Subject: Pallet shuttle that also changes levels

Hello,

We build pallet racking and handling machines, and sell to integrators who fit out medium-sized warehouses. They want one robot that reaches every pallet on every level. We need a four-way pallet shuttle, which runs along the lanes and across the aisle, and a carrier that takes it up and down a shaft beside the aisle, with or without a pallet. Please include a shaft for two levels and the rail crossing in front of it. We expect to build 200 sets a year. It is a mid-priced product.

The load is one pallet of 1,500 kg, 1,200 x 1,000 mm, its long side across the lane. The shuttle runs at 1.6 m/s empty. The carrier does 1 m/s without a pallet and 0.5 m/s with one. Picking a pallet up may take 2 s. A charge must last an eight-hour shift in dry, dusty halls. Our service hoist limits the shuttle to 350 kg.

The racking is fixed. Lane rails are 50 mm wide with 902 mm between them; aisle rails are 60 mm wide with 1,028 mm between them, at the same height. Pallets wait on ledges 140 mm above the rails: the shuttle must pass under them with 10 mm to spare and lift them 20 mm clear. Levels are 2,000 mm apart, and the lowest rails lie 255 mm above the floor. The uprights' webs stand 1,388 mm apart across the aisle and 1,444 mm apart along the shaft. There is 400 V three-phase at the shaft.

The shaft is fenced. Losing one lift drive or brake must not drop the load. The shuttle must not roll into an empty shaft, even in a power failure. Each end of the shuttle needs a stop button that works when the computer hangs.

We are a steel fabricator with a machine shop. We have no foundry and want no casting tooling, and our machining centre takes plates only up to 1.3 m long.

Regards

## Design

## What the pallet and the racking ask for

I estimate 293 kg for the shuttle and 379 kg for the carrier, to be confirmed by weighing.

- On the wheels: (1,500 + 293) x 9.81 = 17.6 kN.
- On the lift: (1,500 + 293 + 379) x 9.81 = 21.3 kN, or 5.3 kN a corner.
- On the pallet jack: 1,500 kg and about 54 kg of lifting beams, 15.2 kN.

The ledges at 140 mm leave a shuttle 125 mm high. Everything inside must fit between a floor at 12 mm and the centre cover's underside at 119 mm.

## Four choices that set the layout

| Question | Chosen | Rejected, and why |
|---|---|---|
| How the carrier climbs | Four pinions on four racks | Four 8 mm ropes: a pallet rolling on stretches 3 m of rope by 3,680 N x 3,000 / (28 mm² x 100,000) = 3.9 mm, a step at the threshold |
| Where the lift motors lie | In pairs in the side housings | Under the deck: 134 mm is free, and the motor is 150 mm across |
| What drives the second direction | The same travel motor | A second motor adds 7.2 kg and its own reduction |
| What swaps the wheels | The pallet jack's cranks, turned the other way | A separate drive like the jack's adds some 15 kg of motor and gearboxes |

The last choice has a price: the pallet rides lowered in the aisle. The lifting plates therefore stand 4 mm proud of the covers and carry it alone.

## Climbing without a single point of failure

Each corner has a 4 kW servo gearmotor, 15:1, and a 20-tooth pinion of module 4 (80 mm pitch circle).

- Force: 4 x 19 N m x 15 x 0.95 / 0.04 m = 27 kN, against 21.3.
- Speed: 0.5 m/s needs 1,790 rpm of the rated 2,000; 1 m/s needs 3,580 of 4,000 and, without a pallet, 6.9 of the motors' 16 kW.
- Brakes: each has two circuits of 32 N m, and one circuit holds 32 x 15 / 0.04 = 12 kN. With a corner lost, the diagonal pair holds 48 kN.

An aluminium block carries each pinion's two 6207 bearings, one roller behind the rack and two at its side, each with 0.5 mm of play. Slots and shim packs set the racks to the welded carrier on site.

## One motor, two sets of wheels

A 6.4 N m motor turns a long shaft through two spur stages. Bevel boxes pass this on to both sets of wheels. The lane ratio is 44/20 x 35/17 x 42/22 = 8.65.

- Force: 6.4 x 8.65 x 0.88 / 0.055 = 0.89 kN. Rolling resistance, taken as 2%, needs 0.35 kN.
- Speed: 1.6 m/s needs 2,400 rpm of 3,000.

Eight lane wheels carry 2.2 kN each on treads 34.5 mm wide, 64 N/mm. Four would carry 127 N/mm. In the aisle four wheels carry everything, one on each swing arm, so their treads are 53.5 mm wide, at 82 N/mm.

## Lifting a pallet and changing direction

One 4.8 N m motor turns two jack shafts at 200:1. Each has two cranks of 40 mm throw.

- Up: the rollers raise the plates by 40 mm. The worst torque is at the start, 15.2 kN x 0.04 = 610 N m, against 770 rated.
- Down: the rollers press four swing arms. The aisle wheels come down 34 mm, of which 25 mm lift the shuttle. Once loaded they fall at most about 33 mm per radian, so this takes 17.6 kN x 0.033 = 0.58 kN m.

Both ends are dead centres, so the load doesn't hang on the brake.

Each aisle wheel stands 82 mm outside its crank roller, and twists the bulkhead with 4.4 kN x 0.082 = 0.36 kN m. Two struts between the bulkheads' tops and a dowelled floor resist this.

## The crossing and the edge of the shaft

Lane and aisle rails lie at one height, so 12 mm gaps let the wheel flanges through. A 110 mm wheel sinks only 0.3 mm into such a gap. Plates close the rail ends that wheels roll over, except on the short threshold rails, whose walls are 10 mm thick.

Flaps shut by their own weight stand 27 mm above the rails at the landing and on the carrier. Cams open them fully only when the carrier is level, so no power is needed to keep them shut. The drive holds the shuttle to 0.2 m/s wherever no safety tag lifts this limit: ½ x 1,793 x 0.2² = 36 J. A motor still pushing at its peak of 1.9 kN adds up to 1,900 N x 0.05 m = 95 J while the 50 mm bumpers give. The two landing bumpers, rated at 80 J each, can take these 131 J; at 0.4 m/s it would be 143 + 95 = 238 J.

## Pieces and processes at 200 sets a year

| Pieces | Material | Process, and what it asks |
|---|---|---|
| Chassis plates, carrier and shaft frames, rails, props | S355 | Laser or saw, jig drilling, chassis seats bored; mostly flat profiles and plain sections |
| Centre cover, side skins, fascias, deck, housings | DC01 sheet | Laser, folded where needed |
| Bearing blocks, gear cases | Aluminium 6061-T6 | Milled; seats open to a face |
| Gears, pinion shafts | 16MnCr5 | Turned, hobbed, case-hardened, ground |
| Swing arms, cranks | 42CrMo4 | Milled; the arms' ledges hardened |
| Rims, axles, gear racks | C45 | Rims and axles turned; racks, 3,016 mm long, sawn, teeth cut by a gear maker |
| Straight shafts | Hardened shaft steel | Sawn, key seats milled |
| Tyres | TPU | Moulded onto grooved rims |
| Gear guards, corner blocks | ASA | Printed, so no mould |
| Gate cams | Acetal | Milled |

The side plates, 1,176 mm long, fit the machining centre. The carrier's end plates are 1,460 mm and don't. Their large holes therefore only locate the bearing blocks and gearmotors, and each block holds both of its pinion's bearings.

## Power, stops and cables

Motors, bevel and planetary gearboxes, drives, battery, sensors, bearings and rollers are bought. The carrier takes power, from the shaft's 400 V, and signals from two conductor rails, so no cable trails in the shaft. On the shuttle no motor moves against its frame.

Each stop button has its own cable to a safety relay. This cuts the drive's torque and the brakes' supply without the controller.

## Assembly and service

1. Dowel and screw the chassis, lower in both drives on shims, then fit struts, lane wheels, jack shafts, and the arms with the aisle wheels. Tighten the floor-mounted gearboxes last, once the shafts turn freely.
2. Fit electrics, lifting beams and covers.
3. Weld and equip the carrier. On site, lower it between the posts, set the racks and fit the gearmotors.

The centre cover comes off with two screws. One screw, reached from outside, holds each lane wheel; the flanged ones also need the edge cover and side skin off.

Four props hang on the posts' outer sides, on two screws each. Before anyone works below the carrier, stop it at the upper level and set the props from beside the shaft, under its outer beams and next to the buffers. Then shut the fence, lower the carrier onto them in the slow service run, and lock the mains off. Until all four hang on their posts again, only the service run is allowed.

## Check against the brief

| Target | Verdict |
|---|---|
| 1,500 kg pallet | Drive forces met: lift 27 of 21.3 kN, jack 770 of 610 N m; the strength and stiffness of lifting beams, arms, axles and rails aren't shown yet: calculate, then test |
| 1.6 m/s; 1 and 0.5 m/s | 1 and 0.5 m/s met, within motor speeds. 1.6 m/s is within them too, but stays open until a drive is found that measures distance safely; then only where tags lift the speed limit |
| Pick-up in 2 s | Met: 90° at 60°/s, 1.5 s, which leaves 0.5 s for the ramps |
| Eight-hour shift | To be tested: 51.2 V x 40 Ah allows 256 W on average; the use must first be summed from the buyer's trips per shift |
| Shuttle 350 kg | To be weighed; estimate 293 kg |
| Rail gauges | Met at nominal size, 1 mm between flange and rail on each side; the racking's gauge tolerance has to be asked for |
| 10 mm under pallets, 20 mm lift | Met: 15 mm; 25 mm, less an estimated 2 mm of sag |
| Uprights | Met: shuttle 1,208 mm over buttons and antenna; carrier 1,311 mm over its cams, with notched corners |
| Levels | Met: 2,000 mm of travel; at the lowest, the carrier's cams end 81 mm above the floor |
| One lift drive or brake lost | Brakes met by calculation, 48 of 21.3 kN; pinions, keys and racks still need a strength sum and a test, at 10.7 kN a corner and, when stopping, at up to the 24 kN where a corner's brakes slip. The diagonal pair's motors give 13.5 kN, so they can't raise a full load |
| Empty shaft | To be tested at 0.2 m/s, with the motor pushing: 131 J of the landing bumpers' 160. On the carrier, 1,900 N x (5 + 16) mm = 40 J uses up the two chock bumpers' 40: they need a higher rating, or the shuttle's torque cut while the lift moves |
| Stop buttons | Met, one at each end |
| Dust | To be tested; travel gears and controller are enclosed, but jack gears, lift pinions and racks are open and need covers or a cleaning interval |
| No casting; 1.3 m plates | No metal is cast, but the tyres need three moulds: open until the buyer allows these. Longer plates and the racks stay off the machining centre |
| Mid price, 200 sets a year | Not costed; quotes, machine hours and a target price are needed |

Weak spots, all still open:

- There is no separate safety gear. Two lost corners on one side can't be held level; the buyer must say whether to add such a gear. Whoever works below the carrier therefore relies on the four props, 1,900 mm lengths of its own 60 x 40 x 4 mm tube. One alone buckles only at π² x 210,000 x 178,000 / 1,900² = 102 kN, against the full 21.3.
- The gates rely on the speed limit. At 1.6 m/s even an empty shuttle has 375 J, against 160 J for the two landing bumpers. So 0.2 m/s is the drive's normal limit, and a tag lifts it only for a set stretch. Each such tag stands at least that stretch and a braking distance from the gates; a missed tag then slows the shuttle. The braking distance with a full load must be measured before these tags are placed. The drive must measure the stretch safely, and such a drive has still to be found.
- If one jack side jams, its gearbox sees 440 N m, above its 320 peak but within its emergency 600. Its maker has to state how many such jams it bears.
- A wheel change shifts the shuttle sideways by an estimated 12 mm, so it must stop off-centre when coming from the aisle. The flanges have only 1 mm to spare, so the shift must be measured, empty and loaded, and set.
- After a full-speed buffer blow, the lift pinions' keys and bearings must be renewed. Either they are made stronger, or the buyer agrees to this repair. All four corners may be weakened at once, so the safety controller locks the lift when the carrier passes a final limit outside the slow service run. It keeps the lock, through a power cut too, until the fitter who has renewed them releases it.
- I budgeted 1,314 kg for the whole set, 44 of them for the props. The pieces add up to about 1,445 kg, and the lift is sized on the shuttle and carrier weights estimated above. Before release, lighten the pieces, or raise the budget and work the lift's sums out again with the weighed shuttle and carrier.

The speed limit and the lift's lock are settings, in the shuttle's drive and the carrier's safety controller. Both must be in and proved before the set is released.

design.py (build123d, millimetres) builds the pieces and their assembly, and ends with product, the parts list, where each made piece names the folder of its shop programs. Its other words: bodies: what moves as one, the first standing still; joins: how the copies of a body hold; joints: a tree, each at 0 in the pose drawn; stops: copies that meet at the end of a range; couples: gears, screws, belts and cables; followers: pushed along until they touch; springs: their two ends; cables: drawn only; order: each copy with the way it comes from, and how far; show: about six seconds of the product at work; stands: false if it is held, hung or bolted down; mounted: what a wall, door or bench holds; carries: the load of its use; yearly: how many are made in a year; spec: the ratings, loads, sizes and flows of such a product; drives: what moves each axis; tools: tool points with their payload. Part 1 of 5:

FILE: design.py
"""Six-way warehouse shuttle robot: a four-way pallet shuttle, and the carrier that takes it up and down a shaft of four posts."""

import math
from collections import defaultdict
from contextlib import contextmanager

from build123d import *


# Heights count from the top of the rails. The shaft's middle is x = 0, and the shuttle's sizes count from its own middle.
LEVEL = 2255  # rails above the floor: one level lies below this one
LEVEL_PITCH = 2000
LIFT_OVERRUN, LANE_OVERRUN, JACK_OVERRUN = 35, 8, 2  # from the end of the work to the hard stop
SHUTTLE_X, AISLE_X = -951, -1358

# ---- Shuttle: body and covers
LENGTH, WIDTH, HEIGHT = 1194, 972, 125
COVER_TOP = HEIGHT - 4  # the lowered lifting plates stand proud of covers and sensors, and carry the pallet alone
BELLY, FLOOR_T = 8, 4
FLOOR_Z = BELLY + FLOOR_T
SIDE_Y, SIDE_T, SIDE_TOP = 412, 12, 116  # chassis
BULKHEAD_X, BULKHEAD_T, BULKHEAD_LOW = 416, 15, 88
NOSE_Y, NOSE_T = 110, 10
SIDE_FACE, BULKHEAD_FACE = SIDE_Y + SIDE_T, BULKHEAD_X + BULKHEAD_T
BULKHEAD_MIDDLE, FRAME_SCREW_Z, FRAME_DOWEL_Z, NOSE_SCREW_Z = BULKHEAD_X + BULKHEAD_T / 2, (24, 76), (39, 61), (30, 105)
SIDE_FOOT_X, BULKHEAD_FOOT_Y, NOSE_FOOT_X = (-265, -80, 80, 265), (-280, -60, 60, 280), 550  # where the floor is screwed to each plate
STRUT, STRUT_Y, STRUT_Z, FLOOR_DOWEL_D, FLOOR_EAR = (15, 20), 246.5, 107, 8, (32, 11)  # struts and dowelled floor hold the bulkheads upright against the aisle wheels' overhang
STRIKE, STRIKE_L, STRIKE_SCREW_Y = 15, 80, 447  # square bars behind the fascias, where the bumpers meet them
STRIKE_Z = FLOOR_Z + STRIKE / 2
DOWEL_IN, COVER_PIN_IN = 12.5, 13  # how deep they sit in the bulkhead, and in the strut
DOWEL_TIGHT, DOWEL_LOOSE, SHIM_T = 5.98, 6.02, 1  # shims come from 0.5 to 1.5 thick, and are chosen so that the shafts turn freely
FLOOR_DOWEL_TIGHT, FLOOR_DOWEL_LOOSE = FLOOR_DOWEL_D - 0.02, FLOOR_DOWEL_D + 0.02
DOWEL_SLOT = 3  # in floor and splitter lid, the second dowel of a pair stands in a slot so much longer than wide, which points at the first
SKIN_T, BEND_R, FASCIA_T, EDGE_T = 2, 2, 3, 3
NOSE_END = LENGTH / 2 - FASCIA_T
COVER_Y, COVER_LIP, COVER_LIP_X, COVER_PIN, COVER_SLIDE = 256.5, 26, 445, (375, 104), 8
COVER_TAB, COVER_SCREWS = (100, 20, 6), [(-35, 108), (35, 108)]  # at the rear
MAIN_SWITCH, ANTENNA, BUTTON_L, ANTENNA_L = (-250, 45), (250, 45), 36, 15  # in the rear fascia
SKIN_Y, SKIN_SCREW = 482, (197, 20)
EDGE_Y, EDGE_SCREW_X = 409.5, 508
WINDOW, WINDOW_SIZE, WINDOW_SUNK, SKEW_Z = (92, 464), (44, 30), 2, 103
LIP_TOP = 28
CORNER_TOP, CORNER_KNEE, CORNER_WALL = 78, (116, 38), 5
CORNER_SCREWS, CORNER_CABLE = [(535, 45), (535, 102)], (572, 76)
BUTTON, LASER, SIDE_LASER_X = (461, 97), (461, 54), 560
PANEL_TOP, PANEL_FOOT, PANEL_T = (227, 92), (197, 25), 2
PANEL_SCREWS = [(s * y, z) for s in (-1, 1) for y, z in ((214, 85), (190, 32))]
FASCIA_SCREWS = [(s * y, z) for s in (-1, 1) for y, z in ((NOSE_Y + NOSE_T / 2, 30), (NOSE_Y + NOSE_T / 2, 87), (STRIKE_SCREW_Y, STRIKE_Z))]
LIGHT_Y, LIGHT_Z, LIGHT_BARS, LIGHT_W, LIGHT_PITCH, LIGHT_SLANT = 62, (39, 78), 6, 13, 21, 10
LED_BOARD, LED_SCREWS, LED_GAP = (408, 36), (-195, -30, 30, 195), 10
BOARD_T = 1.6

# ---- Shuttle: wheels and travel drive
MODULE, PINION_TEETH, WHEEL_TEETH, AISLE_TEETH, BACKLASH = 2, 22, 42, 38, 0.12
LANE_WHEEL_D, AISLE_WHEEL_D, TYRE_T, TYRE_RIB = 110, 100, 8, (4, 1)
LANE_FLANGE_D, AISLE_FLANGE_D, FLANGE_TAPER = 124, 110, 2.5
GEAR_GAP, GEAR_W, FLANGE_AT, TREAD_AT = 1.5, 14, 20, 26
LANE_WHEEL_W, AISLE_WHEEL_W = 62, 81  # eight lane wheels carry the load, but only four aisle wheels
AXLE_D, AXLE_FLANGE, AXLE_PILOT, AXLE_NOSE, HUB_D, HUB_BORE = 25, 40, 3, 24, 64, 44
LANE_SEAT, AISLE_SEAT = 30, 40  # where the bearing starts, under the tread's middle
WASHER_D, END_FLOAT, PLUG_SQUEEZE = 26, 1, 1
LANE_FELT, AISLE_FELT, FELT_STRETCH, FELT_SQUEEZE = 4, 2, 1.4, 1  # thick; under the hub's diameter; over that of the bore that it wipes
CROSS_X, SHAFT_Y, SHAFT_Z, SHAFT_D = 343, 195, 80, 20
MESH = MODULE * (PINION_TEETH + WHEEL_TEETH) / 2
WHEEL_Z = LANE_WHEEL_D / 2
WHEEL_DX = math.sqrt(MESH**2 - (SHAFT_Z - WHEEL_Z) ** 2)
CROSS_SHIM, CROSS_FLOAT = (13, 19, 1), 0.2  # shim rings to DIN 988, from 0.5 to 2 thick, are chosen to give each cross shaft this end float in the chassis as built
CASE_T, CASE_SCREWS = 19, [(-100, 100), (100, 100), (0, 18)]
BEVEL_BOX, BEVEL_HOLES, SOCKET_END, SOCKET_FLOOR = 76, 56, 52, 20
FIRST_MODULE, MOTOR_TEETH, LAY_GEAR_TEETH, LAY_TEETH, OUT_TEETH, LAY_SHIFT = 1.5, 20, 44, 17, 35, 0.5
FIRST_MESH, SECOND_MESH = FIRST_MODULE * (MOTOR_TEETH + LAY_GEAR_TEETH) / 2, MODULE * (LAY_TEETH + OUT_TEETH) / 2
SPLITTER_X, SPLITTER_WALL, SPLITTER_T, SPLITTER_LID, SPLITTER_SLOPE = 20, 22, 56, 16, math.radians(-8)
LAY_AT, MOTOR_AT = [(r * math.cos(SPLITTER_SLOPE), r * math.sin(SPLITTER_SLOPE)) for r in (SECOND_MESH, SECOND_MESH + FIRST_MESH)]
SPLITTER_SCREWS, SPLITTER_DOWELS, SPLITTER_FEET = [(-30, -56), (120, -56), (120, 30), (-34, 30)], [(20, -56), (140, -14)], (-8, 90)
FIRST_STAGE, SECOND_STAGE = (23, 39), (40, 55)
OUT_TOPPING = 0.5  # off the output gear's tip diameter, so that it goes in past the layshaft's bearing
MOTOR_HOLES = 81

# ---- Shuttle: jack, wheel change and lifting plates
JACK_Y, JACK_Z, JACK_D, JACK_SQUARE, THROW = 322, 53, 30, 22, 40
JACK_MODULE, JACK_PINION_TEETH, JACK_TEETH, JACK_SHIFT = 3, 14, 28, 0.3
JACK_MESH = JACK_MODULE * (JACK_PINION_TEETH + JACK_TEETH) / 2
CHEEK_X, CHEEK_T, CHEEK_H, CHEEK_GAP, CHEEK_BOLTS, CHEEK_TIES = -110, 15, 76, 32, 22, (-107, 63)
JACK_GEAR_W, JOURNAL_D = 2 * CHEEK_T + CHEEK_GAP, 50
PLANET_HOLES, PLANET_INPUT, PLANET_FLOOR, PLANET_RATIO, JACK_BEVEL_RATIO = 49.5, 125, 19, 50, 2
PLANET_DOWEL_R, PLANET_DOWEL_ANGLES, PLANET_DOWEL_IN = 35, (25, 155, 205, 335), 12  # four dowels take each gearbox's torque
SPLINE_D, SPLINE_TIP, SPLINE_W, SPLINES = 21, 25, 5, 6  # ISO 14, 6 x 21 x 25
LINK_X, LINK_D, LINK_HALF, JACK_MOTOR_Y = CHEEK_X - PLANET_INPUT, 14, JACK_Y - JACK_MESH - PLANET_FLOOR - END_FLOAT, 150
CRANK_T, CRANK_BOSS, ROLLER_D, ROLLER_W, STUD_PITCH = 19, 1.5, 32, 14, 1.5
SHOE_X, SHOE_T, SHOE_Y, SHOE_SCREWS = BULKHEAD_FACE + CRANK_T + 1, 15, (281, 385), (310, 356)
PLATE_Y, PLATE_W, PLATE_T = 333, 150, 6
PLATE_SCREWS = [(s * 458 + u, -s * 40 + v) for s in (-1, 1) for u in (-10, 10) for v in (-10, 10)]
STRAP_X, STRAP_Y, STRAP_T = 500, (270, 408), 10
STRAP_Z = HEIGHT - PLATE_T - STRAP_T
RIB_Y, RIB_T, RIB_LOW = (281, 347), 20, BULKHEAD_LOW
RIB_RELIEF_X, RIB_RELIEF_Z = (-140, -113, -38), JACK_Z + CHEEK_H / 2 + 2.5  # foot of its ramp, then both ends of its flat, over the jack's cheeks
RIB_BELLY_X, RIB_BELLY_Z, RIB_R = (0, 200, 320), RIB_LOW - 20, 30  # both ends of its flat, then the top of its ramp
GUIDE_AT, GUIDE_D, GUIDE_H, GUIDE_BOLTS = (200, 390), 25, 40, 23
COLLAR_D, COLLAR_T, GUIDE_PLAY = 36, 4, 0.2  # the play lets the pins lean as the loaded beam sags
GUIDE_LOW = STRAP_Z - COLLAR_T - GUIDE_H
PLATE_TRAVEL = THROW + JACK_OVERRUN
TRUNNION_D, TRUNNION_FLANGE, TRUNNION_HOLES = 40, 8.8, 39.6
ARM_FACE, ARM_T, ARM_HUB, ARM_RECESS, LEDGE_W = 487, 20, 47, 5, 16
IDLER_DROP, AISLE_DROP = 18, 21  # below the arm's pivot, with the wheels raised
IDLER_AT = (math.sqrt(MESH**2 - IDLER_DROP**2), -IDLER_DROP)
AISLE_AT = (IDLER_AT[0] + math.sqrt((MODULE * (WHEEL_TEETH + AISLE_TEETH) / 2) ** 2 - (AISLE_DROP - IDLER_DROP) ** 2), -AISLE_DROP)
LEDGE_DROP = SHAFT_Z - JACK_Z + THROW + ROLLER_D / 2  # the ledge lies level under the crank's lower dead centre
ARM_SWING = math.asin((LEDGE_DROP - ROLLER_D / 2) / math.hypot(JACK_Y + THROW - SHAFT_Y, SHAFT_Z - JACK_Z)) - math.atan2(SHAFT_Z - JACK_Z, JACK_Y + THROW - SHAFT_Y)
EAR, SPRING_Z, STOP_PIN_D, STOP_PIN_Z = (2, 18), 30, 12, 26
GUARD_T, GUARD_WALL, GUARD_BACK, GUARD_SCREWS = 19.5, 2.5, 1, [(6, -38), (104, 10)]
SPRING_D, SPRING_WIRE, SPRING_COILS, SPRING_FREE = 30, 3.8, 9.5, 86
SPRING_SEAT_T, SPRING_SPIGOT = 2, (22, 5)  # a seat at each end centres the spring; the arm's rocks on a ball, so that the swing doesn't bend the spring
BALL_D, BALL_H, BALL_THREAD, BALL_THREAD_L = 8, 9, 5, 10.2  # ball stud to DIN 71803, C 8
SPRING_FITTED = SHAFT_Y + EAR[0] - BALL_H - NOSE_Y - NOSE_T - SPRING_SEAT_T
JACK_SENSOR_L, CRANK_SENSOR_GAP, EAR_SENSOR_GAP = 50, 0.8, 1
CRANK_SENSOR_PROUD, EAR_SENSOR_PROUD = CRANK_BOSS - CRANK_SENSOR_GAP, ARM_FACE - ARM_T - BULKHEAD_FACE - EAR_SENSOR_GAP
JACK_SENSORS = [(JACK_Y, JACK_Z + THROW, CRANK_SENSOR_PROUD), (JACK_Y + THROW, JACK_Z, CRANK_SENSOR_PROUD), (204, 22, EAR_SENSOR_PROUD)]  # plates up, middle, and the arm's ear, which leaves as the aisle wheels go down

# ---- Controller, the same in shuttle and carrier
CONTROLLER, CONTROLLER_WALL, CONTROLLER_LID, CONTROLLER_LUG = (110, 170, 40), 5, 4, 14
CONTROLLER_BOARD, CONTROLLER_HOLES, CONTROLLER_BOSS = (84, 132), (74, 122), 9
CONTROLLER_LID_HOLES, GLANDS, GLAND_Z = (96, 156), (-48, -16, 16, 48), 22
CONTROLLER_X, BOARD_GAP, GASKET_T, GASKET_SQUEEZED, LID_BOSS_D = -520, 6, 3, 2, 7
JUNCTION_Z, JUNCTION_HOLES, SOCKET_PITCH, SOCKET_H = 100, 94, 19.5, 28

# ---- Carrier
CARRIER_L, CARRIER_W, CARRIER_H = 1300, 1464, 288
PALLET_Z = HEIGHT + 15  # the strips hold a pallet clear of the lowered shuttle, within the jack's stroke
CARRIER_LOW = PALLET_Z - CARRIER_H
RAIL_Y, RAIL, RAIL_WALL = 451, (50, 80), 4
HOUSING_Y, HOUSING_LOW, NOTCH, CAP_R = RAIL_Y + RAIL[0], -85, (450, 657), 20
STRIP_Y, STRIP, STRIP_SCREWS = 535, (1236, 48, 6), (-592, -552, 0, 552, 592)
HOUSING_TOP = PALLET_Z - STRIP[2]
DECK, DECK_TOP, DECK_LIP, DECK_SCREWS = (1090, 840), -8, 40, (200, 405)
U_X, U_T, BEAM, BEAM_WALL, BEARER_Y, TRAY_T = 433, 15, (40, 60), 4, 400, 4  # frame
LIFT_MODULE, LIFT_TEETH, LIFT_RATIO = 4, 20, 15  # lift drive
RACK_X, RACK_Y, RACK, RACK_TEETH, RACK_TOP = 510, 685, 40, 240, 790
RACK_PITCH = math.pi * LIFT_MODULE
RACK_L = RACK_TEETH * RACK_PITCH
LIFT_Y, LIFT_Z = RACK_Y + LIFT_MODULE - LIFT_MODULE * LIFT_TEETH / 2, -5
BLOCK_T, BLOCK_HALF, BLOCK_PILOT, BLOCK_EDGE, SIDE_ROLLER_Z = RACK_X - 2 - U_X - U_T, 95, 5, 52, 75
HEADROOM, ROLLER_PLAY = RACK_TOP - LIFT_Z - BLOCK_HALF, 0.5
BACK_ROLLER = RACK_Y + RACK + ROLLER_PLAY + ROLLER_D / 2 - LIFT_Y
SIDE_ROLLER = RACK_X - ROLLER_PLAY - ROLLER_D / 2 - U_X - U_T
GEARMOTOR_HOLES, BLOCK_SCREWS = [(u, v) for u in (-24, 24) for v in (-52, 52)], [(-25, -80), (-25, 80)]
PILOT_D, PILOT_PLAY = 80, 0.15
SWITCH_AT, SWITCH_HOLES, BEAM_SWITCH_X, COLLECTOR_Z = (692, 113), 22, 392, CARRIER_LOW + BEAM[1] / 2
END_STOP_T, BUMPER, BUMPER_Z, BUMPER_HOLES = 12, (80, 24, 30), 15.5, (-25, 25)
END_STOP_X = LENGTH / 2 + LANE_OVERRUN + BUMPER[2]
BARRIER_X, PARKED_X, EYE_Z, EYE_L, EYE_CABLE_Y = -638, 585, 60, 35, 540
CARRIER_EARTH, POST_EARTH = (230, -132), (770, 90 - LEVEL)  # y and z of the earth screws

# ---- Shaft and the rack that it stands in
POST_X, POST_Y, POST, POST_WALL, FOOT_T = 520, 792, (100, 50), 5, 12
TOP, TOP_Z, CHANNEL, CHANNEL_WALL, BRACKET_T = (1220, 1594), 1305, (80, 45), 5, 6
POST_TOP = TOP_Z - CHANNEL[0] - BRACKET_T - 10
BRACKET_BOLTS, BRACKET_HOLES = [(u, POST_TOP - v) for u in (-28, 28) for v in (30, 100)], [(-28, 58), (28, 58)]
RACK_STRIP, RACK_ADJUST, RACK_BOLTS = (694, 10), 2.5, [RACK_L * (k + 0.5) / 8 for k in range(8)]
RACK_SHIM = (30, 50, 5)  # a pack from 0 to 10 thick at each bolt sets the racks plumb, and to the span of the carrier's side rollers as welded
POST_HOLES = [(760, 380), (760, 770)]  # y and z, in the flange that looks into the shaft
FLAG_T, FLAG_BOLTS = 4, [(758, RACK_TOP + 55), (758, RACK_TOP + 100)]
LANDING_FLAG, LANDING_FLAG_T, LANDING_FLAG_Y, LANDING_FLAG_SLOTS = (100, 40, 40), 3, 750, [(27, -10), (27, 10)]
LIMIT_TRIP = 15  # beyond the top and the bottom landing
# Heights of the landing flags: on the front post those that mark the levels, on the rear post the final limits.
LANDING_FLAGS = {-1: (COLLECTOR_Z, COLLECTOR_Z - LEVEL_PITCH), 1: (COLLECTOR_Z + LIMIT_TRIP + LANDING_FLAG[2] / 2, COLLECTOR_Z - LEVEL_PITCH - LIMIT_TRIP - LANDING_FLAG[2] / 2)}
LIFT_STOP_T, LIFT_STOP_SCREWS, RACK_HOLE_Y = 15, (-9, 9), 25
TIE_HALF, TIE_PLATE_T, TIE_Z = 722.5, 6, (660, 660 - LEVEL_PITCH)
PROP_L, PROP_Z, PROP_SCREWS = 1900, sum(TIE_Z) / 2, (-600, 600)  # the props hang on the posts, between the ties
UPRIGHT_X, UPRIGHT, UPRIGHT_T, UPRIGHT_TOP, UPRIGHT_PITCH, UPRIGHT_ROWS = 722, (98, 75), 2.5, 845, 75, 48
UPRIGHT_Y, UPRIGHT_BOLT_X = POST_Y - UPRIGHT[0] / 2, UPRIGHT_X - 22
CONDUCTOR_X, CONDUCTOR, FEED_Z, PLUG_Y = (-165, 300), (56, 46), 100, 230
BUFFER_AT, BUFFER_D = (445, 680), 100  # under the U plates' edges
AISLE_RAIL_X, AISLE_HALF, FLANGE_GAP, THRESHOLD_GAP = ARM_FACE + TREAD_AT + 1, 1000, 12, 7
AISLE_RAIL = (60, RAIL[1])  # all rails are laser-welded sections with square corners, on whose sides the flanges bear; a jig holds their gauge to 0.5
CAP_T, VENT_D, THRESHOLD_WALL = 8, 9, 10  # a plate closes each rail's end that a wheel rolls over
GAP_BLOCK_H = 65  # it joins two aisle rails under their flange gap
KNEE_T, KNEE_REACH, KNEE_UNDER = 8, 65, 25  # two knees stand under each threshold rail
MARKER_PLATE_T, MARKER_D, MARKER_L = 4, 22, 12
BEARER, BEARER_WALL, HANGER_T, HANGER_BOLT_Z = (100, 60), 3, 6, (-230, -5)
ACROSS_AISLE_X, MESH_PITCH, MESH_WIRE = -2110, 100, 4

# ---- Gates on the landing (-1) and chocks on the carrier (1). Sizes count from the flap's pivot, toward the rail and up.
FLAP_PIVOT, FLAP_T, FLAP_PLAY, FLAP_SWING, FLAP_OVERRUN = (330, -22), 15, 1, 22, 4
FLAP_NOSE, FLAP_TAIL, FLAP_PIN, FINGER_L = (56, 106, LIP_TOP - 1 - FLAP_PIVOT[1]), (-140, -35, -111), (12, 40), {-1: 50, 1: 40}
GATE_CHEEK_T, SWITCH_CHEEK_T = {-1: 20, 1: 12}, 12  # the cheek behind the flap takes the blow; the one before it carries the switch
FLAP_BUMPER, FLAP_BUMPER_L, FLAP_BUMPER_HOLES = (FLAP_NOSE[1] - FLAP_NOSE[0], 24), {-1: 50, 1: 16}, (-14, 14)
FLAP_BUMPER_AT = (FLAP_NOSE[1] - FLAP_BUMPER[0] / 2, FLAP_NOSE[2] - FLAP_BUMPER[1] / 2)
FLAP_SWITCH, FLAP_SWITCH_L, FLAP_SWITCH_GAP = (-112, -102), 50, 2  # the flap's tail covers it only within 3 degrees of shut
SWITCH_BRACKET, SWITCH_BRACKET_SCREWS = (24, 4), [(u, FLAP_SWITCH[1]) for u in (-55, -25)]
FINGER_Y, FINGER_Z, FINGER_PLAY = {-1: -42, 1: 14}, -68, 1  # with the flap open; each party's finger swings under the pivot, on a line of its own
CAM_T, CAM_W, CAM_RISE, CAM_CREST, CAM_HALF, CAM_GAP, CAM_SCREWS = 15, 38, 32, 6, 84, 4, [(26, -28), (26, 28)]
GATE_FACE = {1: CAM_GAP - CARRIER_L / 2, -1: -CAM_T - CARRIER_L / 2}  # x of the two cheeks that face each other

# Ball bearings: bore, outside, width. Circlips to DIN 471: groove, thickness. Keys to DIN 6885: width, height, depth in the shaft.
BEARINGS = {"6002": (15, 32, 9), "6804": (20, 32, 7), "6204": (20, 47, 14), "3205": (25, 52, 20.6), "6006": (30, 55, 13), "6207": (35, 72, 17)}
CIRCLIPS = {25: (23.9, 1.2), 35: (33, 1.5), 40: (37.5, 1.75)}
KEYS = {14: (5, 5, 3), 16: (5, 5, 3), 20: (6, 6, 3.5), 30: (8, 7, 4)}
PITCH = {3: 0.5, 4: 0.7, 5: 0.8, 6: 1, 8: 1.25, 10: 1.5, 12: 1.75, 16: 1.5}
CLEAR = {3: 3.4, 4: 4.5, 5: 5.5, 6: 6.6, 8: 9, 10: 11, 12: 13}
RUN, PRESS, SEAT, LEAD_IN = 0.05, 0.06, 0.012, 0.5  # play; interference of a hub, and of a ball bearing's ring; chamfer
BONDED, BOND_GAP = ("3205", "6002", "6006", "6207"), 0.02  # these outer rings sit in retaining compound, which leaves the balls their play
TRUNNION_BUSH, JOURNAL_BUSH, PINION_BUSH, GUIDE_BUSH = [d - 0.03 for d in (TRUNNION_D + 4, JOURNAL_D + 5, 34, GUIDE_D + 3)]  # seats of wrapped bushes

# Boxed electrics: what is bought, size, grams, finish; then where they stand on the shuttle's floor and the carrier's tray.
UNITS = {
    "Battery": ("LiFePO4 battery 51.2 V 40 Ah, L-shaped, with protection, keyed disconnect, thermistor and CAN", (226, 388, 96), 20500, "#2b4a7a paint"),
    "Shuttle drive": ("two-axis servo drive 48 V 50 A, 150 A peak, with safe torque off, safely limited speed, safely measured distance and safe brake control", (130, 100, 45), 1200, "black paint"),
    "Contactor": ("DC contactor 200 A, 24 V coil, with mirror contact and precharge circuit of 22 ohm", (50, 80, 48), 560, "black plastic"),
    "Safety relay": ("safety relay 24 V, two channels, six force-guided contacts 6 A, cross-fault and contactor monitoring, PL e", (80, 90, 24), 190, "#e0b020 plastic"),
    "Fuse holder": ("fuse 125 A 80 V in its holder", (28, 80, 26), 130, "#b02020 plastic"),
    "Converter": ("DC-DC converter 48 V to 24 V 150 W, fused", (56, 120, 26), 450, "aluminium"),
    "Tilt sensor": ("two-axis tilt sensor 24 V, CAN", (40, 40, 14), 70, "#e0b020 plastic"),
    "Tag reader": ("safety RFID reader 13.56 MHz 24 V, CAN and two safe outputs, PL d", (46, 70, 16), 150, "#e0b020 plastic"),
    "Magnetic sensor": ("magnetic position sensor 24 V, CAN", (30, 100, 14), 110, "black plastic"),
    "Radio": ("WLAN and LoRa radio 24 V, CAN, with antenna socket", (90, 44, 22), 220, "light grey plastic"),
    "Charge contacts": ("two-pole charge contact plate 60 V 50 A", (90, 44, 20), 260, "black plastic"),
    "Carrier drive": ("servo drive 400 V 4 kW with safe torque off", (150, 220, 68), 3000, "dark grey plastic"),
    "Mains box": ("breaker and two contactors with mirror contacts, 400 V 40 A, with terminals", (120, 160, 68), 1500, "light grey plastic"),
    "Power supply": ("power supply 400 V to 24 V 480 W", (110, 130, 66), 1400, "aluminium"),
    "Brake relay": ("safety brake relay 24 V, two circuits of two force-guided contacts 6 A in series, one of them 0.3 s off-delayed, with feedback contacts, PL e", (50, 70, 60), 380, "#e0b020 plastic"),
    "Braking resistor": ("braking resistor 40 ohm 1 kW, 14 kW for 5 s, with thermal switch", (100, 320, 52), 3200, "aluminium"),
    "Regenerative unit": ("regenerative unit 400 V 22 kW with line filter", (240, 340, 110), 9500, "dark grey plastic"),
    "Safety controller": ("safety controller 24 V, twelve two-channel inputs, relay outputs, CAN, retentive memory, PL e", (110, 100, 70), 520, "#e0b020 plastic"),
}
BATTERY_WING = (108, 272)  # beside the travel gearbox; with it the case holds 11.2 litres
MARKERS = {"Position tag": (385, -105), "Position magnet": (385, 130)}  # under tag reader and magnetic sensor
ON_FLOOR = [("Shuttle drive", -155, 32), ("Contactor", -63, 32), ("Fuse holder", -22, 32), ("Converter", -298, -81), ("Safety relay", -287, 54), ("Tilt sensor", -385, 118),
            ("Tag reader", *MARKERS["Position tag"]), ("Magnetic sensor", *MARKERS["Position magnet"]), ("Radio", 520, 42), ("Charge contacts", 520, -42), ("Battery", 215, 42)]
ON_TRAY = [*[("Carrier drive", x, y) for y in (-240, 240) for x in (-85, 85)], ("Mains box", -260, 230), ("Power supply", -260, -230), ("Braking resistor", -375, 0),
           ("Brake relay", -228, -80), ("Regenerative unit", 300, -190), ("Safety controller", 340, 305)]
CARRIER_CONTROLLER, LUG_T, LUG, TERMINAL_H = (350, 130), 4, 7, 10
CABLE_HOLE, SKEW_CABLE = 18, (150, 29)

UP, DOWN, ALONG, ACROSS = Vector(0, 0, 1), Vector(0, 0, -1), Vector(1, 0, 0), Vector(0, 1, 0)
ON = (Align.CENTER, Align.CENTER, Align.MIN)
SIGNS = (-1, 1)


# ================================================================ Features

def frame(origin, z=UP, x=None):
    return Location(Plane(origin, x_dir=x, z_dir=z))


def square(side):
    return [(u * side / 2, v * side / 2) for u in SIGNS for v in SIGNS]


def both_ways(half):
    """An outline that is the same on both sides of the Y axis, from its half on +X."""
    return [*half, *[(-x, y) for x, y in reversed(half) if x]]


def block(x, y, z, mode=Mode.ADD):
    with Locations((sum(x) / 2, sum(y) / 2, sum(z) / 2)):
        Box(abs(x[1] - x[0]), abs(y[1] - y[0]), abs(z[1] - z[0]), mode=mode)


def rod(d, start, end, at=(0, 0, 0), axis=UP, mode=Mode.ADD):
    with Locations(frame(Vector(at) + axis * start, axis)):
        Cylinder(d / 2, end - start, align=ON, mode=mode)


def outline(points, radius=0, only=None):
    """A sketch through these corners, rounded at all of them or at those listed."""
    with BuildSketch() as sketch:
        area = sum(a[0] * b[1] - b[0] * a[1] for a, b in zip(points, [*points[1:], points[0]]))
        Polygon(*(points if area > 0 else points[::-1]), align=None)
        if radius:
            fillet([v for v in sketch.vertices() if only is None or any(math.dist((v.X, v.Y), p) < 0.01 for p in only)], radius)
    return sketch.sketch


def half_section(start, outside, inside=(), lead=0.5):
    """The section of a turned piece, from steps of (diameter, end along Z) outside and inside. Edges get a lead-in, except at circlip grooves."""
    def run(steps):
        ends = [start, *[z for _, z in steps]]
        return [(d / 2, z) for k, (d, _) in enumerate(steps) for z in ends[k:k + 2]]

    corners, points = run(outside) + run(inside or [(0, outside[-1][1])])[::-1], []
    for a, b, c in zip([corners[-1], *corners], corners, [*corners[1:], corners[0]]):
        back, on = Vector(*a) - Vector(*b), Vector(*c) - Vector(*b)
        if b[0] and on.cross(back).Z > 0 and min(back.length, on.length) > 2.6 * lead > 0:
            points += [tuple(Vector(*b) + way.normalized() * lead)[:2] for way in (back, on)]
        else:
            points.append(b)
    return outline(points).moved(Location(Plane.XZ))


def groove(d, at):
    """The steps of a shaft whose circlip bears on a face at this height."""
    return [(d, at), (CIRCLIPS[d][0], at + CIRCLIPS[d][1] + 0.1)]


def drill(spots, into, d, depth, sink=0, core=0):
    """Holes from these spots. sink: the countersink's diameter; core: a blind hole's tap drill, which goes on to its point."""
    mouth = [(sink / 2, 0), (d / 2, (sink - d) / 2)] if sink else [(d / 2, 0)]
    deeper = depth + 3 * (d - core)
    foot = [(core / 2, depth), (core / 2, deeper), (0, deeper + 0.3 * core)] if core else [(0, depth)]
    with BuildPart(mode=Mode.PRIVATE) as hole:
        revolve(outline([(0, 0), *mouth, (d / 2, depth), *foot]).moved(Location(Plane.XZ)), Axis.Z)
    with Locations(*[frame(spot, into) for spot in spots]):
        add(hole.part, mode=Mode.SUBTRACT)


def tap(spots, into, m, depth, pitch=None):
    drill(spots, into, m, depth, core=round(m - (pitch or PITCH[m]) + 0.01, 1))


def countersink(spots, into, m, depth):
    drill(spots, into, CLEAR[m], depth, sink=2.24 * m)


def bore(spots, into, d, depth):
    """A seat with its lead-in."""
    drill(spots, into, d, depth, sink=d + 2 * LEAD_IN)


def dowel_holes(spots, into, depth, d=DOWEL_TIGHT):
    drill(spots, into, d, depth, core=round(d - 0.2, 1))


def dowel_pair(first, second, d, depth):
    """Through a plate on Z = 0: a round hole that locates it, and a slot that holds its dowel only across the line of the two."""
    drill(at_z([first]), UP, d, depth)
    with BuildSketch() as slot, Locations(second):
        SlotCenterToCenter(DOWEL_SLOT, d, rotation=math.degrees(math.atan2(second[1] - first[1], second[0] - first[0])))
    extrude(slot.sketch, depth, mode=Mode.SUBTRACT)


def turned_by(point, degrees):
    return tuple(Vector(*point).rotate(Axis.Z, degrees))[:2]


def at_z(points, z=0):
    return [(x, y, z) for x, y in points]


def keyway(d, start, end):
    """In a hub, toward +X."""
    width, height, depth = KEYS[d]
    block((0, d / 2 + height - depth + 0.3), (-width / 2, width / 2), (start, end), Mode.SUBTRACT)


def key_form(d, middle, length, mode):
    """A round-ended key, or its seat, on the +X side of a shaft along Z."""
    width, height, depth = KEYS[d]
    with BuildSketch(Plane((d / 2 - depth, 0, middle), x_dir=UP, z_dir=ALONG)) as seat:
        SlotOverall(length, width)
    extrude(seat.sketch, height, mode=mode)


def gear_outline(module, teeth, shift=0):
    """Involute teeth of 20 degrees, a little wider at the root; the first stands on +X."""
    pressure, pitch_r = math.radians(20), module * teeth / 2
    base, tip, root = pitch_r * math.cos(pressure), pitch_r + module * (1 + shift), pitch_r - module * (1.25 - shift)
    involute = lambda a: math.tan(a) - a
    half = (math.pi * module / 2 + 2 * shift * module * math.tan(pressure) - BACKLASH) / (2 * pitch_r) + involute(pressure)
    foot, step, edges = max(base, root), 2 * math.pi / teeth, []
    polar = lambda r, a: Vector(r * math.cos(a), r * math.sin(a))
    flank = lambda r, k, side: polar(r, k * step + side * (half - involute(math.acos(min(base / r, 1))) + 0.07 * module / r * (r < base)))
    for k in range(teeth):
        for side in SIGNS:
            edges.append(Edge.make_three_point_arc(*[flank(r, k, side) for r in (foot, 0.55 * foot + 0.45 * tip, tip)]))
            if root < base:
                edges.append(Edge.make_line(flank(root, k, side), flank(base, k, side)))
        edges.append(Edge.make_three_point_arc(flank(tip, k, -1), polar(tip, k * step), flank(tip, k, 1)))
        edges.append(Edge.make_three_point_arc(flank(root, k, 1), polar(root, (k + 0.5) * step), flank(root, k + 1, -1)))
    return Face(Wire(edges))


def cut_teeth(module, teeth, start, end, shift=0):
    """The gaps, out of a blank of the tip diameter."""
    gaps = Face(Wire.make_circle(module * (teeth / 2 + 3)), [gear_outline(module, teeth, shift).outer_wire()])
    extrude(gaps.moved(Pos(0, 0, start)), end - start, dir=UP, mode=Mode.SUBTRACT)


def seat_for(bearing):
    """Diameter and depth of the bore for an outer ring that stands still."""
    _, outside, width = BEARINGS[bearing]
    return outside + BOND_GAP if bearing in BONDED else outside - SEAT, width


def tip_d(module, teeth, shift=0):
    return module * (teeth + 2 + 2 * shift)


def folded(points, thickness, radii):
    """The section of a folded sheet whose outer face runs through these corners, turning left; radii: inside each bend."""
    ways = [(Vector(*b) - Vector(*a)).normalized() for a, b in zip(points, points[1:])]
    lefts = [Vector(-w.Y, w.X) * thickness for w in ways]
    inner = [tuple(Vector(*p) + shift)[:2] for p, shift in zip(points, [lefts[0], *[a + b for a, b in zip(lefts, lefts[1:])], lefts[-1]])]
    with BuildSketch() as sketch:
        add(outline([*points, *inner[::-1]]))
        for outside, inside, r in zip(points[1:], inner[1:], radii):
            fillet(sketch.vertices().sort_by_distance((*outside, 0))[0], r + thickness)
            fillet(sketch.vertices().sort_by_distance((*inside, 0))[0], r)
    return sketch.sketch


def channel_section(size, wall):
    """Its back lies on the X axis, and it opens toward +Y."""
    w, h = size[0] / 2, size[1]
    return outline(both_ways([(w, 0), (w, h), (w - wall, h), (w - wall, wall)]))


def box_section(size, wall):
    with BuildSketch() as sketch:
        Rectangle(*size)
        Rectangle(size[0] - 2 * wall, size[1] - 2 * wall, mode=Mode.SUBTRACT)
    return sketch.sketch


def mitre(at, degrees, side):
    """Saws off the end of a section along Z, on a plane through (0, 0, at) that leans about X."""
    split(bisect_by=Plane((0, 0, at), z_dir=(0, -math.sin(math.radians(degrees)), math.cos(math.radians(degrees)))), keep=Keep.BOTTOM if side > 0 else Keep.TOP)


def lug_holes(name):
    """The battery's far lugs lie within its outline, so that it lifts out past the strut."""
    length, width, _ = UNITS[name][1]
    return [(x, s * (width / 2 + (-LUG if (name, s) == ("Battery", 1) else LUG))) for s in SIGNS for x in ((-length / 3, length / 3) if length > 140 else (0,))]


def controller_feet():
    return [(x, s * (CONTROLLER[1] / 2 + CONTROLLER_LUG / 2)) for s in SIGNS for x in (-40, 40)]


def grid(size):
    return [(u * size[0] / 2, v * size[1] / 2) for u in SIGNS for v in SIGNS]


# ================================================================ Shuttle: chassis

def side_plate(side):
    """X along the shuttle, Y up, the outer face toward Z = side."""
    out, outer = UP * side, side * SIDE_T
    axles = [(s * CROSS_X + t * WHEEL_DX, WHEEL_Z) for s in SIGNS for t in SIGNS]
    window_x = WINDOW[0] * side
    with BuildPart() as plate:
        extrude(outline(both_ways([(NOSE_END - STRIKE, FLOOR_Z), (NOSE_END - STRIKE, FLOOR_Z + STRIKE), (NOSE_END - 6, FLOOR_Z + STRIKE), (NOSE_END - 6, SIDE_TOP)])), SIDE_T, dir=out)
        drill(at_z([(s * CORNER_CABLE[0], CORNER_CABLE[1]) for s in SIGNS] + [(side * SKEW_CABLE[0], SKEW_CABLE[1])]), out, CABLE_HOLE, SIDE_T)
        drill(at_z(axles, outer), -out, 10, SIDE_T)
        bore(at_z(axles, outer), -out, AXLE_D, AXLE_PILOT + 0.2)
        countersink([(s * BULKHEAD_MIDDLE, z, outer) for s in SIGNS for z in FRAME_SCREW_Z], -out, 8, SIDE_T)
        drill([(s * BULKHEAD_MIDDLE, z, outer) for s in SIGNS for z in FRAME_DOWEL_Z], -out, DOWEL_LOOSE, SIDE_T)
        tap([(x, FLOOR_Z, outer / 2) for x in SIDE_FOOT_X], ACROSS, 5, 10)
        drill(at_z([(s * CROSS_X, SHAFT_Z) for s in SIGNS], outer), -out, 28, SIDE_T)
        bore(at_z([(s * CROSS_X, SHAFT_Z) for s in SIGNS], outer), -out, *seat_for("6804"))
        drill(at_z([(s * CROSS_X + u, z) for s in SIGNS for u, z in CASE_SCREWS], outer), -out, 6, SIDE_T)
        drill(at_z([(s * SKIN_SCREW[0], SKIN_SCREW[1]) for s in SIGNS] + [(window_x + s * 30, SKEW_Z) for s in SIGNS], outer), -out, 5, SIDE_T)
        drill(at_z([(s * GUIDE_AT[0] + t * GUIDE_BOLTS, GUIDE_LOW + GUIDE_H / 2) for s in SIGNS for t in SIGNS], outer), -out, CLEAR[8], SIDE_T)
        drill(at_z([(CHEEK_X + x, JACK_Z + s * CHEEK_BOLTS) for x in (CHEEK_T / 2, JACK_GEAR_W - CHEEK_T / 2) for s in SIGNS], outer), -out, CLEAR[8], SIDE_T)
        drill(at_z([(s * x, z) for s in SIGNS for x, z in CORNER_SCREWS], outer), -out, CLEAR[5], SIDE_T)
        tap([(s * EDGE_SCREW_X, SIDE_TOP, outer / 2) for s in SIGNS], -ACROSS, 4, 9)
        for s in SIGNS:
            tap([(s * (NOSE_END - STRIKE), STRIKE_Z, outer / 2)], -ALONG * s, 5, 12)
    return plate.part


def make_near_side_plate():
    return side_plate(1)


def make_far_side_plate():
    return side_plate(-1)


def make_bulkhead():
    """X across the shuttle, Y up, Z toward its end. The ribs of the lowered lifting beams rest on it, each side of a hump."""
    top, shoulder = COVER_TOP - SKIN_T, COVER_Y - SKIN_T
    pivots = [(s * SHAFT_Y, SHAFT_Z) for s in SIGNS]
    with BuildPart() as plate:
        with BuildSketch():
            hump = [(JACK_Y + 19, BULKHEAD_LOW), (JACK_Y + 15, 104), (JACK_Y - 15, 104), (JACK_Y - 19, BULKHEAD_LOW)]
            add(outline(both_ways([(SIDE_Y, FLOOR_Z), (SIDE_Y, BULKHEAD_LOW), *hump, (shoulder, BULKHEAD_LOW), (shoulder, top - 4), (shoulder - 4, top)])))
            with Locations((0, 54)):
                RectangleRounded(190, 52, 12, mode=Mode.SUBTRACT)
        extrude(amount=BULKHEAD_T)
        drill(at_z([(s * JACK_Y, JACK_Z) for s in SIGNS], BULKHEAD_T), DOWN, 48, BULKHEAD_T)
        bore(at_z([(s * JACK_Y, JACK_Z) for s in SIGNS], BULKHEAD_T), DOWN, *seat_for("6006"))
        bore(at_z(pivots, BULKHEAD_T), DOWN, TRUNNION_D, BULKHEAD_T)
        drill([(x + u, y + v, BULKHEAD_T) for x, y in pivots for u, v in square(TRUNNION_HOLES)], DOWN, 6, BULKHEAD_T)
        drill([(s * (SHAFT_Y + EAR[1] + STOP_PIN_D / 2), STOP_PIN_Z, BULKHEAD_T) for s in SIGNS], DOWN, STOP_PIN_D - 0.03, BULKHEAD_T)
        drill([(-y, z, BULKHEAD_T) for y, z, _ in JACK_SENSORS], DOWN, 8, BULKHEAD_T)
        drill([(s * JUNCTION_HOLES, JUNCTION_Z, BULKHEAD_T) for s in SIGNS], DOWN, 5, BULKHEAD_T)
        drill([(0, JUNCTION_Z, BULKHEAD_T)], DOWN, CABLE_HOLE, BULKHEAD_T)
        drill([(s * (NOSE_Y + NOSE_T / 2), z, BULKHEAD_T) for s in SIGNS for z in NOSE_SCREW_Z], DOWN, CLEAR[6], BULKHEAD_T)
        drill([(s * STRUT_Y, STRUT_Z, BULKHEAD_T) for s in SIGNS], DOWN, CLEAR[6], BULKHEAD_T)
        tap([(y, FLOOR_Z, BULKHEAD_T / 2) for y in BULKHEAD_FOOT_Y], ACROSS, 5, 10)
        dowel_holes([(s * STRUT_Y, FLOOR_Z, BULKHEAD_T / 2) for s in SIGNS], ACROSS, 17, FLOOR_DOWEL_TIGHT)
        for s in SIGNS:
            tap([(s * SIDE_Y, z, BULKHEAD_T / 2) for z in FRAME_SCREW_Z], -ALONG * s, 8, 21)
            dowel_holes([(s * SIDE_Y, z, BULKHEAD_T / 2) for z in FRAME_DOWEL_Z], -ALONG * s, DOWEL_IN + 1.5)
    return plate.part


def make_strut():
    """X along the shuttle, Y up, Z toward its side. It stands between the bulkheads' tops, and carries the centre cover's pins."""
    width, height = STRUT
    with BuildPart() as strut:
        Box(2 * BULKHEAD_X, height, width)
        drill([(s * COVER_PIN[0], COVER_PIN[1] - STRUT_Z, width / 2) for s in SIGNS], DOWN, DOWEL_TIGHT, width)
        for s in SIGNS:
            tap([(s * BULKHEAD_X, 0, 0)], -ALONG * s, 6, 17)
    return strut.part


def make_strike_block():
    """In the notch at a side plate's end; X toward the shuttle's side, Z toward its end. It also takes a screw of the fascia."""
    with BuildPart() as bar:
        Box(STRIKE_L, STRIKE, STRIKE, align=ON)
        countersink([(0, 0, STRIKE)], DOWN, 5, STRIKE)
        drill([(STRIKE_SCREW_Y - SIDE_Y - SIDE_T / 2, 0, STRIKE)], DOWN, 4, STRIKE)
    return bar.part


def make_nose_plate():
    """X along the shuttle, Y up. Its end is cut back round the LED board."""
    top, light = COVER_TOP - SKIN_T, sum(LIGHT_Z) / 2
    with BuildPart() as plate:
        with BuildSketch():
            add(outline([(BULKHEAD_FACE, FLOOR_Z), (NOSE_END, FLOOR_Z), (NOSE_END, top), (BULKHEAD_FACE, top)]))
            with Locations((NOSE_END, light)):
                RectangleRounded(36, LED_BOARD[1] + 3, 2, mode=Mode.SUBTRACT)
            with Locations((520, 84)):
                RectangleRounded(90, 54, 12, mode=Mode.SUBTRACT)
        extrude(amount=NOSE_T)
        drill([(ARM_FACE - ARM_T / 2, SPRING_Z, NOSE_T)], DOWN, 4, NOSE_T)
        tap([(NOSE_END, z, NOSE_T / 2) for _, z in FASCIA_SCREWS[:2]], -ALONG, 4, 9)
        tap([(BULKHEAD_FACE, z, NOSE_T / 2) for z in NOSE_SCREW_Z], ALONG, 6, 17)
        tap([(NOSE_FOOT_X, FLOOR_Z, NOSE_T / 2)], ACROSS, 5, 10)
    return plate.part


def floor_screws():
    """Where the gearboxes are screwed down from below."""
    return ([(s * CROSS_X + u, -SHAFT_Y + v) for s in SIGNS for u, v in square(BEVEL_HOLES)], [(SPLITTER_X + SPLITTER_T / 2, -SHAFT_Y + u) for u in SPLITTER_FEET],
            [(LINK_X + u, JACK_MOTOR_Y + v) for u, v in square(BEVEL_HOLES)])


def plate_screws():
    """Where the floor is screwed up to side plates, bulkheads and nose plates."""
    return [spot for s in SIGNS for spot in (*[(x, s * (SIDE_Y + SIDE_T / 2)) for x in SIDE_FOOT_X], *[(s * BULKHEAD_MIDDLE, y) for y in BULKHEAD_FOOT_Y],
                                             *[(t * NOSE_FOOT_X, s * (NOSE_Y + NOSE_T / 2)) for t in SIGNS])]


FLOOR_DOWELS = grid((2 * BULKHEAD_MIDDLE, 2 * STRUT_Y))


def make_floor():
    tongue = NOSE_Y + NOSE_T + 8
    with BuildPart() as floor:
        with BuildSketch():
            add(outline(both_ways([(BULKHEAD_FACE, -SIDE_FACE), (BULKHEAD_FACE, -tongue), (NOSE_END, -tongue), (NOSE_END, tongue), (BULKHEAD_FACE, tongue), (BULKHEAD_FACE, SIDE_FACE)])))
            with Locations(*grid((2 * BULKHEAD_FACE, 2 * STRUT_Y))):
                RectangleRounded(2 * FLOOR_EAR[1], FLOOR_EAR[0], 6)
            with Locations(*[(CHEEK_X + JACK_GEAR_W / 2, s * JACK_Y) for s in SIGNS]):
                RectangleRounded(40, 50, 6, mode=Mode.SUBTRACT)
            for name, x, y in ON_FLOOR:
                if name in ("Tag reader", "Magnetic sensor", "Charge contacts"):
                    with Locations((x, y)):
                        RectangleRounded(UNITS[name][1][0] - 10, UNITS[name][1][1] - 10, 4, mode=Mode.SUBTRACT)
        extrude(amount=FLOOR_T)
        drill(at_z(sum(floor_screws(), []), FLOOR_T), DOWN, CLEAR[6], FLOOR_T)
        drill(at_z(plate_screws(), FLOOR_T), DOWN, CLEAR[5], FLOOR_T)
        for pair in (FLOOR_DOWELS[:2], FLOOR_DOWELS[2:]):
            dowel_pair(*pair, FLOOR_DOWEL_LOOSE, FLOOR_T)
        drill([(x + u, y + v, FLOOR_T) for name, x, y in ON_FLOOR for u, v in lug_holes(name)] + [(CONTROLLER_X + u, v, FLOOR_T) for u, v in controller_feet()], DOWN, 4, FLOOR_T)
    return floor.part


def make_gearbox_riser():
    height = SHAFT_Z - BEVEL_BOX / 2 - FLOOR_Z - SHIM_T
    with BuildPart() as riser:
        with BuildSketch():
            RectangleRounded(BEVEL_BOX, BEVEL_BOX, 6)
        extrude(amount=height)
        drill(at_z(square(BEVEL_HOLES), height), DOWN, CLEAR[6], height)
    return riser.part


def shim(size, holes, m):
    with BuildPart() as sheet:
        with BuildSketch():
            RectangleRounded(*size, 3)
        extrude(amount=SHIM_T)
        drill(at_z(holes, SHIM_T), DOWN, CLEAR[m], SHIM_T)
    return sheet.part


def make_gearbox_shim():
    return shim((70, 70), square(BEVEL_HOLES), 6)


def make_splitter_shim():
    half = (SPLITTER_FEET[1] - SPLITTER_FEET[0]) / 2
    return shim((SPLITTER_T, 2 * half + 40), [(0, s * half) for s in SIGNS], 6)


def make_cheek_shim():
    return shim((JACK_GEAR_W, 2 * CHEEK_BOLTS + 24), grid((JACK_GEAR_W - CHEEK_T, 2 * CHEEK_BOLTS)), 8)

# ================================================================ Shuttle: covers

def make_centre_cover():
    """Its top lies at Z = 0. Slots in its lips hook on four pins as it is pushed to the rear."""
    pin_z, half = COVER_PIN[1] - COVER_TOP, 3.15
    slot = [(-half, pin_z + half), (COVER_SLIDE + half + 1, pin_z + half), (COVER_SLIDE + half + 1, -COVER_LIP), (COVER_SLIDE - half - 1, -COVER_LIP),
            (COVER_SLIDE - half - 1, pin_z - half - 1), (COVER_SLIDE - half - 2, pin_z - half), (-half, pin_z - half)]
    with BuildPart() as cover:
        extrude(folded([(COVER_Y, -COVER_LIP), (COVER_Y, 0), (-COVER_Y, 0), (-COVER_Y, -COVER_LIP)], SKIN_T, (BEND_R, BEND_R)).moved(Location(Plane.YZ)), COVER_LIP_X, both=True)
        for s in SIGNS:
            block((s * COVER_LIP_X, s * (COVER_LIP_X + 3)), (-COVER_Y + 6, COVER_Y - 6), (-SKIN_T, 0))
            block((s * (COVER_LIP_X + 3), s * LENGTH / 2), (-COVER_Y, COVER_Y), (-SKIN_T, 0))
            extrude(outline(slot, 1.5, [slot[0], slot[1], slot[-1]]).moved(Pos(s * COVER_PIN[0], 0, 0) * Location(Plane.XZ)), COVER_Y, both=True, mode=Mode.SUBTRACT)
    return cover.part


def make_cover_tab():
    """Welded under the centre cover's rear end; X across the shuttle, Y up. Two screws through the fascia hold it."""
    width, height, thickness = COVER_TAB
    with BuildPart() as tab:
        corners = both_ways([(width / 2, COVER_TOP - SKIN_T - height), (width / 2, COVER_TOP - SKIN_T)])
        extrude(outline(corners, 4, [corners[0], corners[-1]]), thickness)
        drill(at_z(COVER_SCREWS, thickness), DOWN, 5, thickness)
    return tab.part


def make_edge_cover():
    with BuildPart() as cover:
        with BuildSketch():
            add(outline(both_ways([(LENGTH / 2, EDGE_Y), (LENGTH / 2, WIDTH / 2)]), 2))
            with Locations((-WINDOW[0], WINDOW[1])):
                RectangleRounded(WINDOW_SIZE[0] + 1, WINDOW_SIZE[1] + 1, 2, mode=Mode.SUBTRACT)
        extrude(amount=EDGE_T)
        countersink([(s * EDGE_SCREW_X, SIDE_Y + SIDE_T / 2, EDGE_T) for s in SIGNS], DOWN, 4, EDGE_T)
    return cover.part


def corner_edge(end, gap=0):
    """The slanted edge of a corner block, from the lip up, on a face that ends here."""
    knee, knee_z = CORNER_KNEE
    return [(end - knee + 6 - gap, LIP_TOP - gap), (end - knee - gap, knee_z), (end - CORNER_TOP - gap, SIDE_TOP)]


def make_side_skin():
    """X along the shuttle, Y up, its outer face at Z = 0. The flange lies on the side plate, under the edge cover, and is notched for the wheels' flanges."""
    top, reach, arch = SIDE_TOP + SKIN_T, SKIN_Y - EDGE_Y, LANE_WHEEL_D / 2 + 2
    edge = corner_edge(LENGTH / 2, 0.5)
    end, straight = edge[-1][0] - 4, SIDE_TOP - BEND_R
    with BuildPart() as skin:
        with BuildSketch():
            add(outline(both_ways([(NOSE_END, BELLY), (NOSE_END, edge[0][1]), *edge[:2], (end, straight - 7), (end, straight)])))
            for s in SIGNS:
                with Locations(*[(s * CROSS_X + t * WHEEL_DX, WHEEL_Z) for t in SIGNS]):
                    Circle(arch, mode=Mode.SUBTRACT)
                with Locations((s * CROSS_X, WHEEL_Z / 2)):
                    Rectangle(2 * WHEEL_DX, WHEEL_Z + 12, mode=Mode.SUBTRACT)
        extrude(amount=-SKIN_T)
        extrude(folded([(top, -reach), (top, 0), (straight - 1, 0)], SKIN_T, (BEND_R,)).moved(Location(Plane.YZ)), end, both=True)
        block((WINDOW[0] - 24, WINDOW[0] + 24), (straight - 8, top), (-reach, 0), Mode.SUBTRACT)
        with BuildSketch(Plane.XZ.offset(-top)), Locations(*[(s * (CROSS_X + WHEEL_DX), -reach) for s in SIGNS]):
            RectangleRounded(50, 2 * (SIDE_FACE + TREAD_AT + 3 - EDGE_Y), 3)
        extrude(amount=SKIN_T, mode=Mode.SUBTRACT)
        drill([(s * EDGE_SCREW_X, top, SIDE_Y + SIDE_T / 2 - SKIN_Y) for s in SIGNS], -ACROSS, CLEAR[4], SKIN_T)
        drill([(s * SKIN_SCREW[0], SKIN_SCREW[1], 0) for s in SIGNS], DOWN, CLEAR[5], SKIN_T)
    return skin.part


def light_window(first, last, margin=0):
    """The slanted opening from one light bar to another, on +X."""
    near, far, (low, high) = LIGHT_Y + first * LIGHT_PITCH - margin, LIGHT_Y + last * LIGHT_PITCH + LIGHT_W + margin, LIGHT_Z
    return [(near, low - margin), (far, low - margin), (far + LIGHT_SLANT, high + margin), (near + LIGHT_SLANT, high + margin)]


def fascia_plate():
    """X across the shuttle, Y up, Z outward."""
    edge, top, low = corner_edge(WIDTH / 2, 0.5), COVER_TOP - SKIN_T, HEIGHT - PLATE_T - 1
    with BuildSketch() as face:
        add(outline(both_ways([(SKIN_Y, BELLY), (SKIN_Y, edge[0][1]), *edge[:2], (edge[2][0], low), (COVER_Y, low), (COVER_Y, top)])))
        for s in SIGNS:
            add(outline([(s * x, y) for x, y in light_window(0, LIGHT_BARS - 1, 1.2)]), mode=Mode.SUBTRACT)
    extrude(face.sketch, FASCIA_T)
    countersink(at_z(FASCIA_SCREWS, FASCIA_T), DOWN, 4, FASCIA_T)
    drill(at_z(PANEL_SCREWS + [(x, sum(LIGHT_Z) / 2) for x in LED_SCREWS], FASCIA_T), DOWN, 3, FASCIA_T)


def make_fascia():
    with BuildPart() as fascia:
        fascia_plate()
    return fascia.part


def make_rear_fascia():
    """It also takes the main switch, the antenna and the centre cover's screws."""
    with BuildPart() as fascia:
        fascia_plate()
        for spots, d in (([MAIN_SWITCH], 22.4), ([ANTENNA], 12.4), (COVER_SCREWS, CLEAR[5])):
            drill(at_z(spots, FASCIA_T), DOWN, d, FASCIA_T)
    return fascia.part


def make_indicator_panel():
    """A status light on one side, six bars for the charge on the other."""
    with BuildPart() as panel:
        with BuildSketch():
            add(outline(both_ways([PANEL_FOOT, PANEL_TOP]), 3))
            add(outline([(-x, y) for x, y in light_window(0, LIGHT_BARS - 1)]), mode=Mode.SUBTRACT)
            for k in range(LIGHT_BARS):
                add(outline(light_window(k, k)), mode=Mode.SUBTRACT)
        extrude(amount=PANEL_T)
        drill(at_z(PANEL_SCREWS, PANEL_T), DOWN, CLEAR[3], PANEL_T)
    return panel.part


def make_diffuser():
    with BuildPart() as diffuser:
        extrude(outline(light_window(0, LIGHT_BARS - 1, 1)), FASCIA_T)
    return diffuser.part


def corner_block(side):
    """The corner at +X, in the shuttle's own coordinates. The one with the stop button looks ahead, the other one sideways."""
    end, edge, back = LENGTH / 2, WIDTH / 2, LENGTH / 2 - CORNER_TOP + 1
    with BuildPart() as corner:
        block((back, end), (side * SIDE_FACE, side * edge), (LIP_TOP, SIDE_TOP))
        block((back, end - CORNER_WALL), (side * (SIDE_FACE + 12), side * (edge - CORNER_WALL)), (LIP_TOP + 4, SIDE_TOP), Mode.SUBTRACT)
        front = outline([(side * y, z) for y, z in [*corner_edge(edge), (edge, SIDE_TOP), (edge, LIP_TOP)]])
        extrude(front.moved(Location(Plane.YZ.offset(end))), CORNER_WALL, dir=-ALONG)
        flank = outline([*corner_edge(end), (end, SIDE_TOP), (end, LIP_TOP)])
        extrude(flank.moved(Location(Plane.XZ.offset(-side * edge))), CORNER_WALL, dir=-ACROSS * side)
        fillet(corner.edges().filter_by(Axis.Z).sort_by_distance((end, side * edge, 70))[0], 3)
        drill([(end, side * BUTTON[0], BUTTON[1])], -ALONG, 22.4, CORNER_WALL)
        if side > 0:
            drill([(end, side * LASER[0], LASER[1])], -ALONG, 18.4, CORNER_WALL)
        else:
            drill([(SIDE_LASER_X, side * edge, LASER[1])], -ACROSS * side, 18.4, CORNER_WALL)
        drill([(CORNER_CABLE[0], side * SIDE_FACE, CORNER_CABLE[1])], ACROSS * side, CABLE_HOLE, 12)
        drill([(x, side * SIDE_FACE, z) for x, z in CORNER_SCREWS], ACROSS * side, 3.8, 12)
    return corner.part


def make_stop_corner():
    return corner_block(1)


def make_start_corner():
    return corner_block(-1)


def make_led_board():
    with BuildPart() as board:
        with BuildSketch():
            Rectangle(*LED_BOARD)
        extrude(amount=BOARD_T)
        drill([(x, 0, BOARD_T) for x in LED_SCREWS], DOWN, 3.2, BOARD_T)
    return board.part


# ================================================================ Shuttle: wheels. Z runs out from the face that carries the axle

WHEEL_BEARING_W = BEARINGS["3205"][2]


def axle(seat, m):
    """One screw from outside holds it, and with it the whole wheel."""
    end = seat + AXLE_NOSE
    with BuildPart() as pin:
        revolve(half_section(-AXLE_PILOT, [(AXLE_D - 0.02, 0), (AXLE_FLANGE, 8), (32, seat), *groove(AXLE_D, seat + WHEEL_BEARING_W), (AXLE_D, end)]), Axis.Z)
        drill([(0, 0, end)], DOWN, CLEAR[m], end + AXLE_PILOT)
    return pin.part


def make_lane_axle():
    return axle(LANE_SEAT, 10)


def make_aisle_axle():
    return axle(AISLE_SEAT, 12)


def gear_hub(teeth, seat):
    """Pressed into the rim beside the bearing, whose outer ring it shuts in without squeezing it."""
    with BuildPart() as hub:
        revolve(half_section(GEAR_GAP, [(tip_d(MODULE, teeth), GEAR_GAP + GEAR_W), (HUB_D + PRESS, seat)], [(HUB_BORE, seat)]), Axis.Z)
        cut_teeth(MODULE, teeth, GEAR_GAP, GEAR_GAP + GEAR_W)
    return hub.part


def make_wheel_hub():
    return gear_hub(WHEEL_TEETH, LANE_SEAT)


def make_aisle_hub():
    return gear_hub(AISLE_TEETH, AISLE_SEAT)


def tyre_bed(wheel_d, width):
    """The steps of the rim under the tyre, with two grooves that key it."""
    bed, (rib, deep) = wheel_d - 2 * TYRE_T, TYRE_RIB
    return [step for start in (TREAD_AT + 2 * rib, width - 3 * rib) for step in ((bed, start), (bed - 2 * deep, start + rib))] + [(bed, width)]
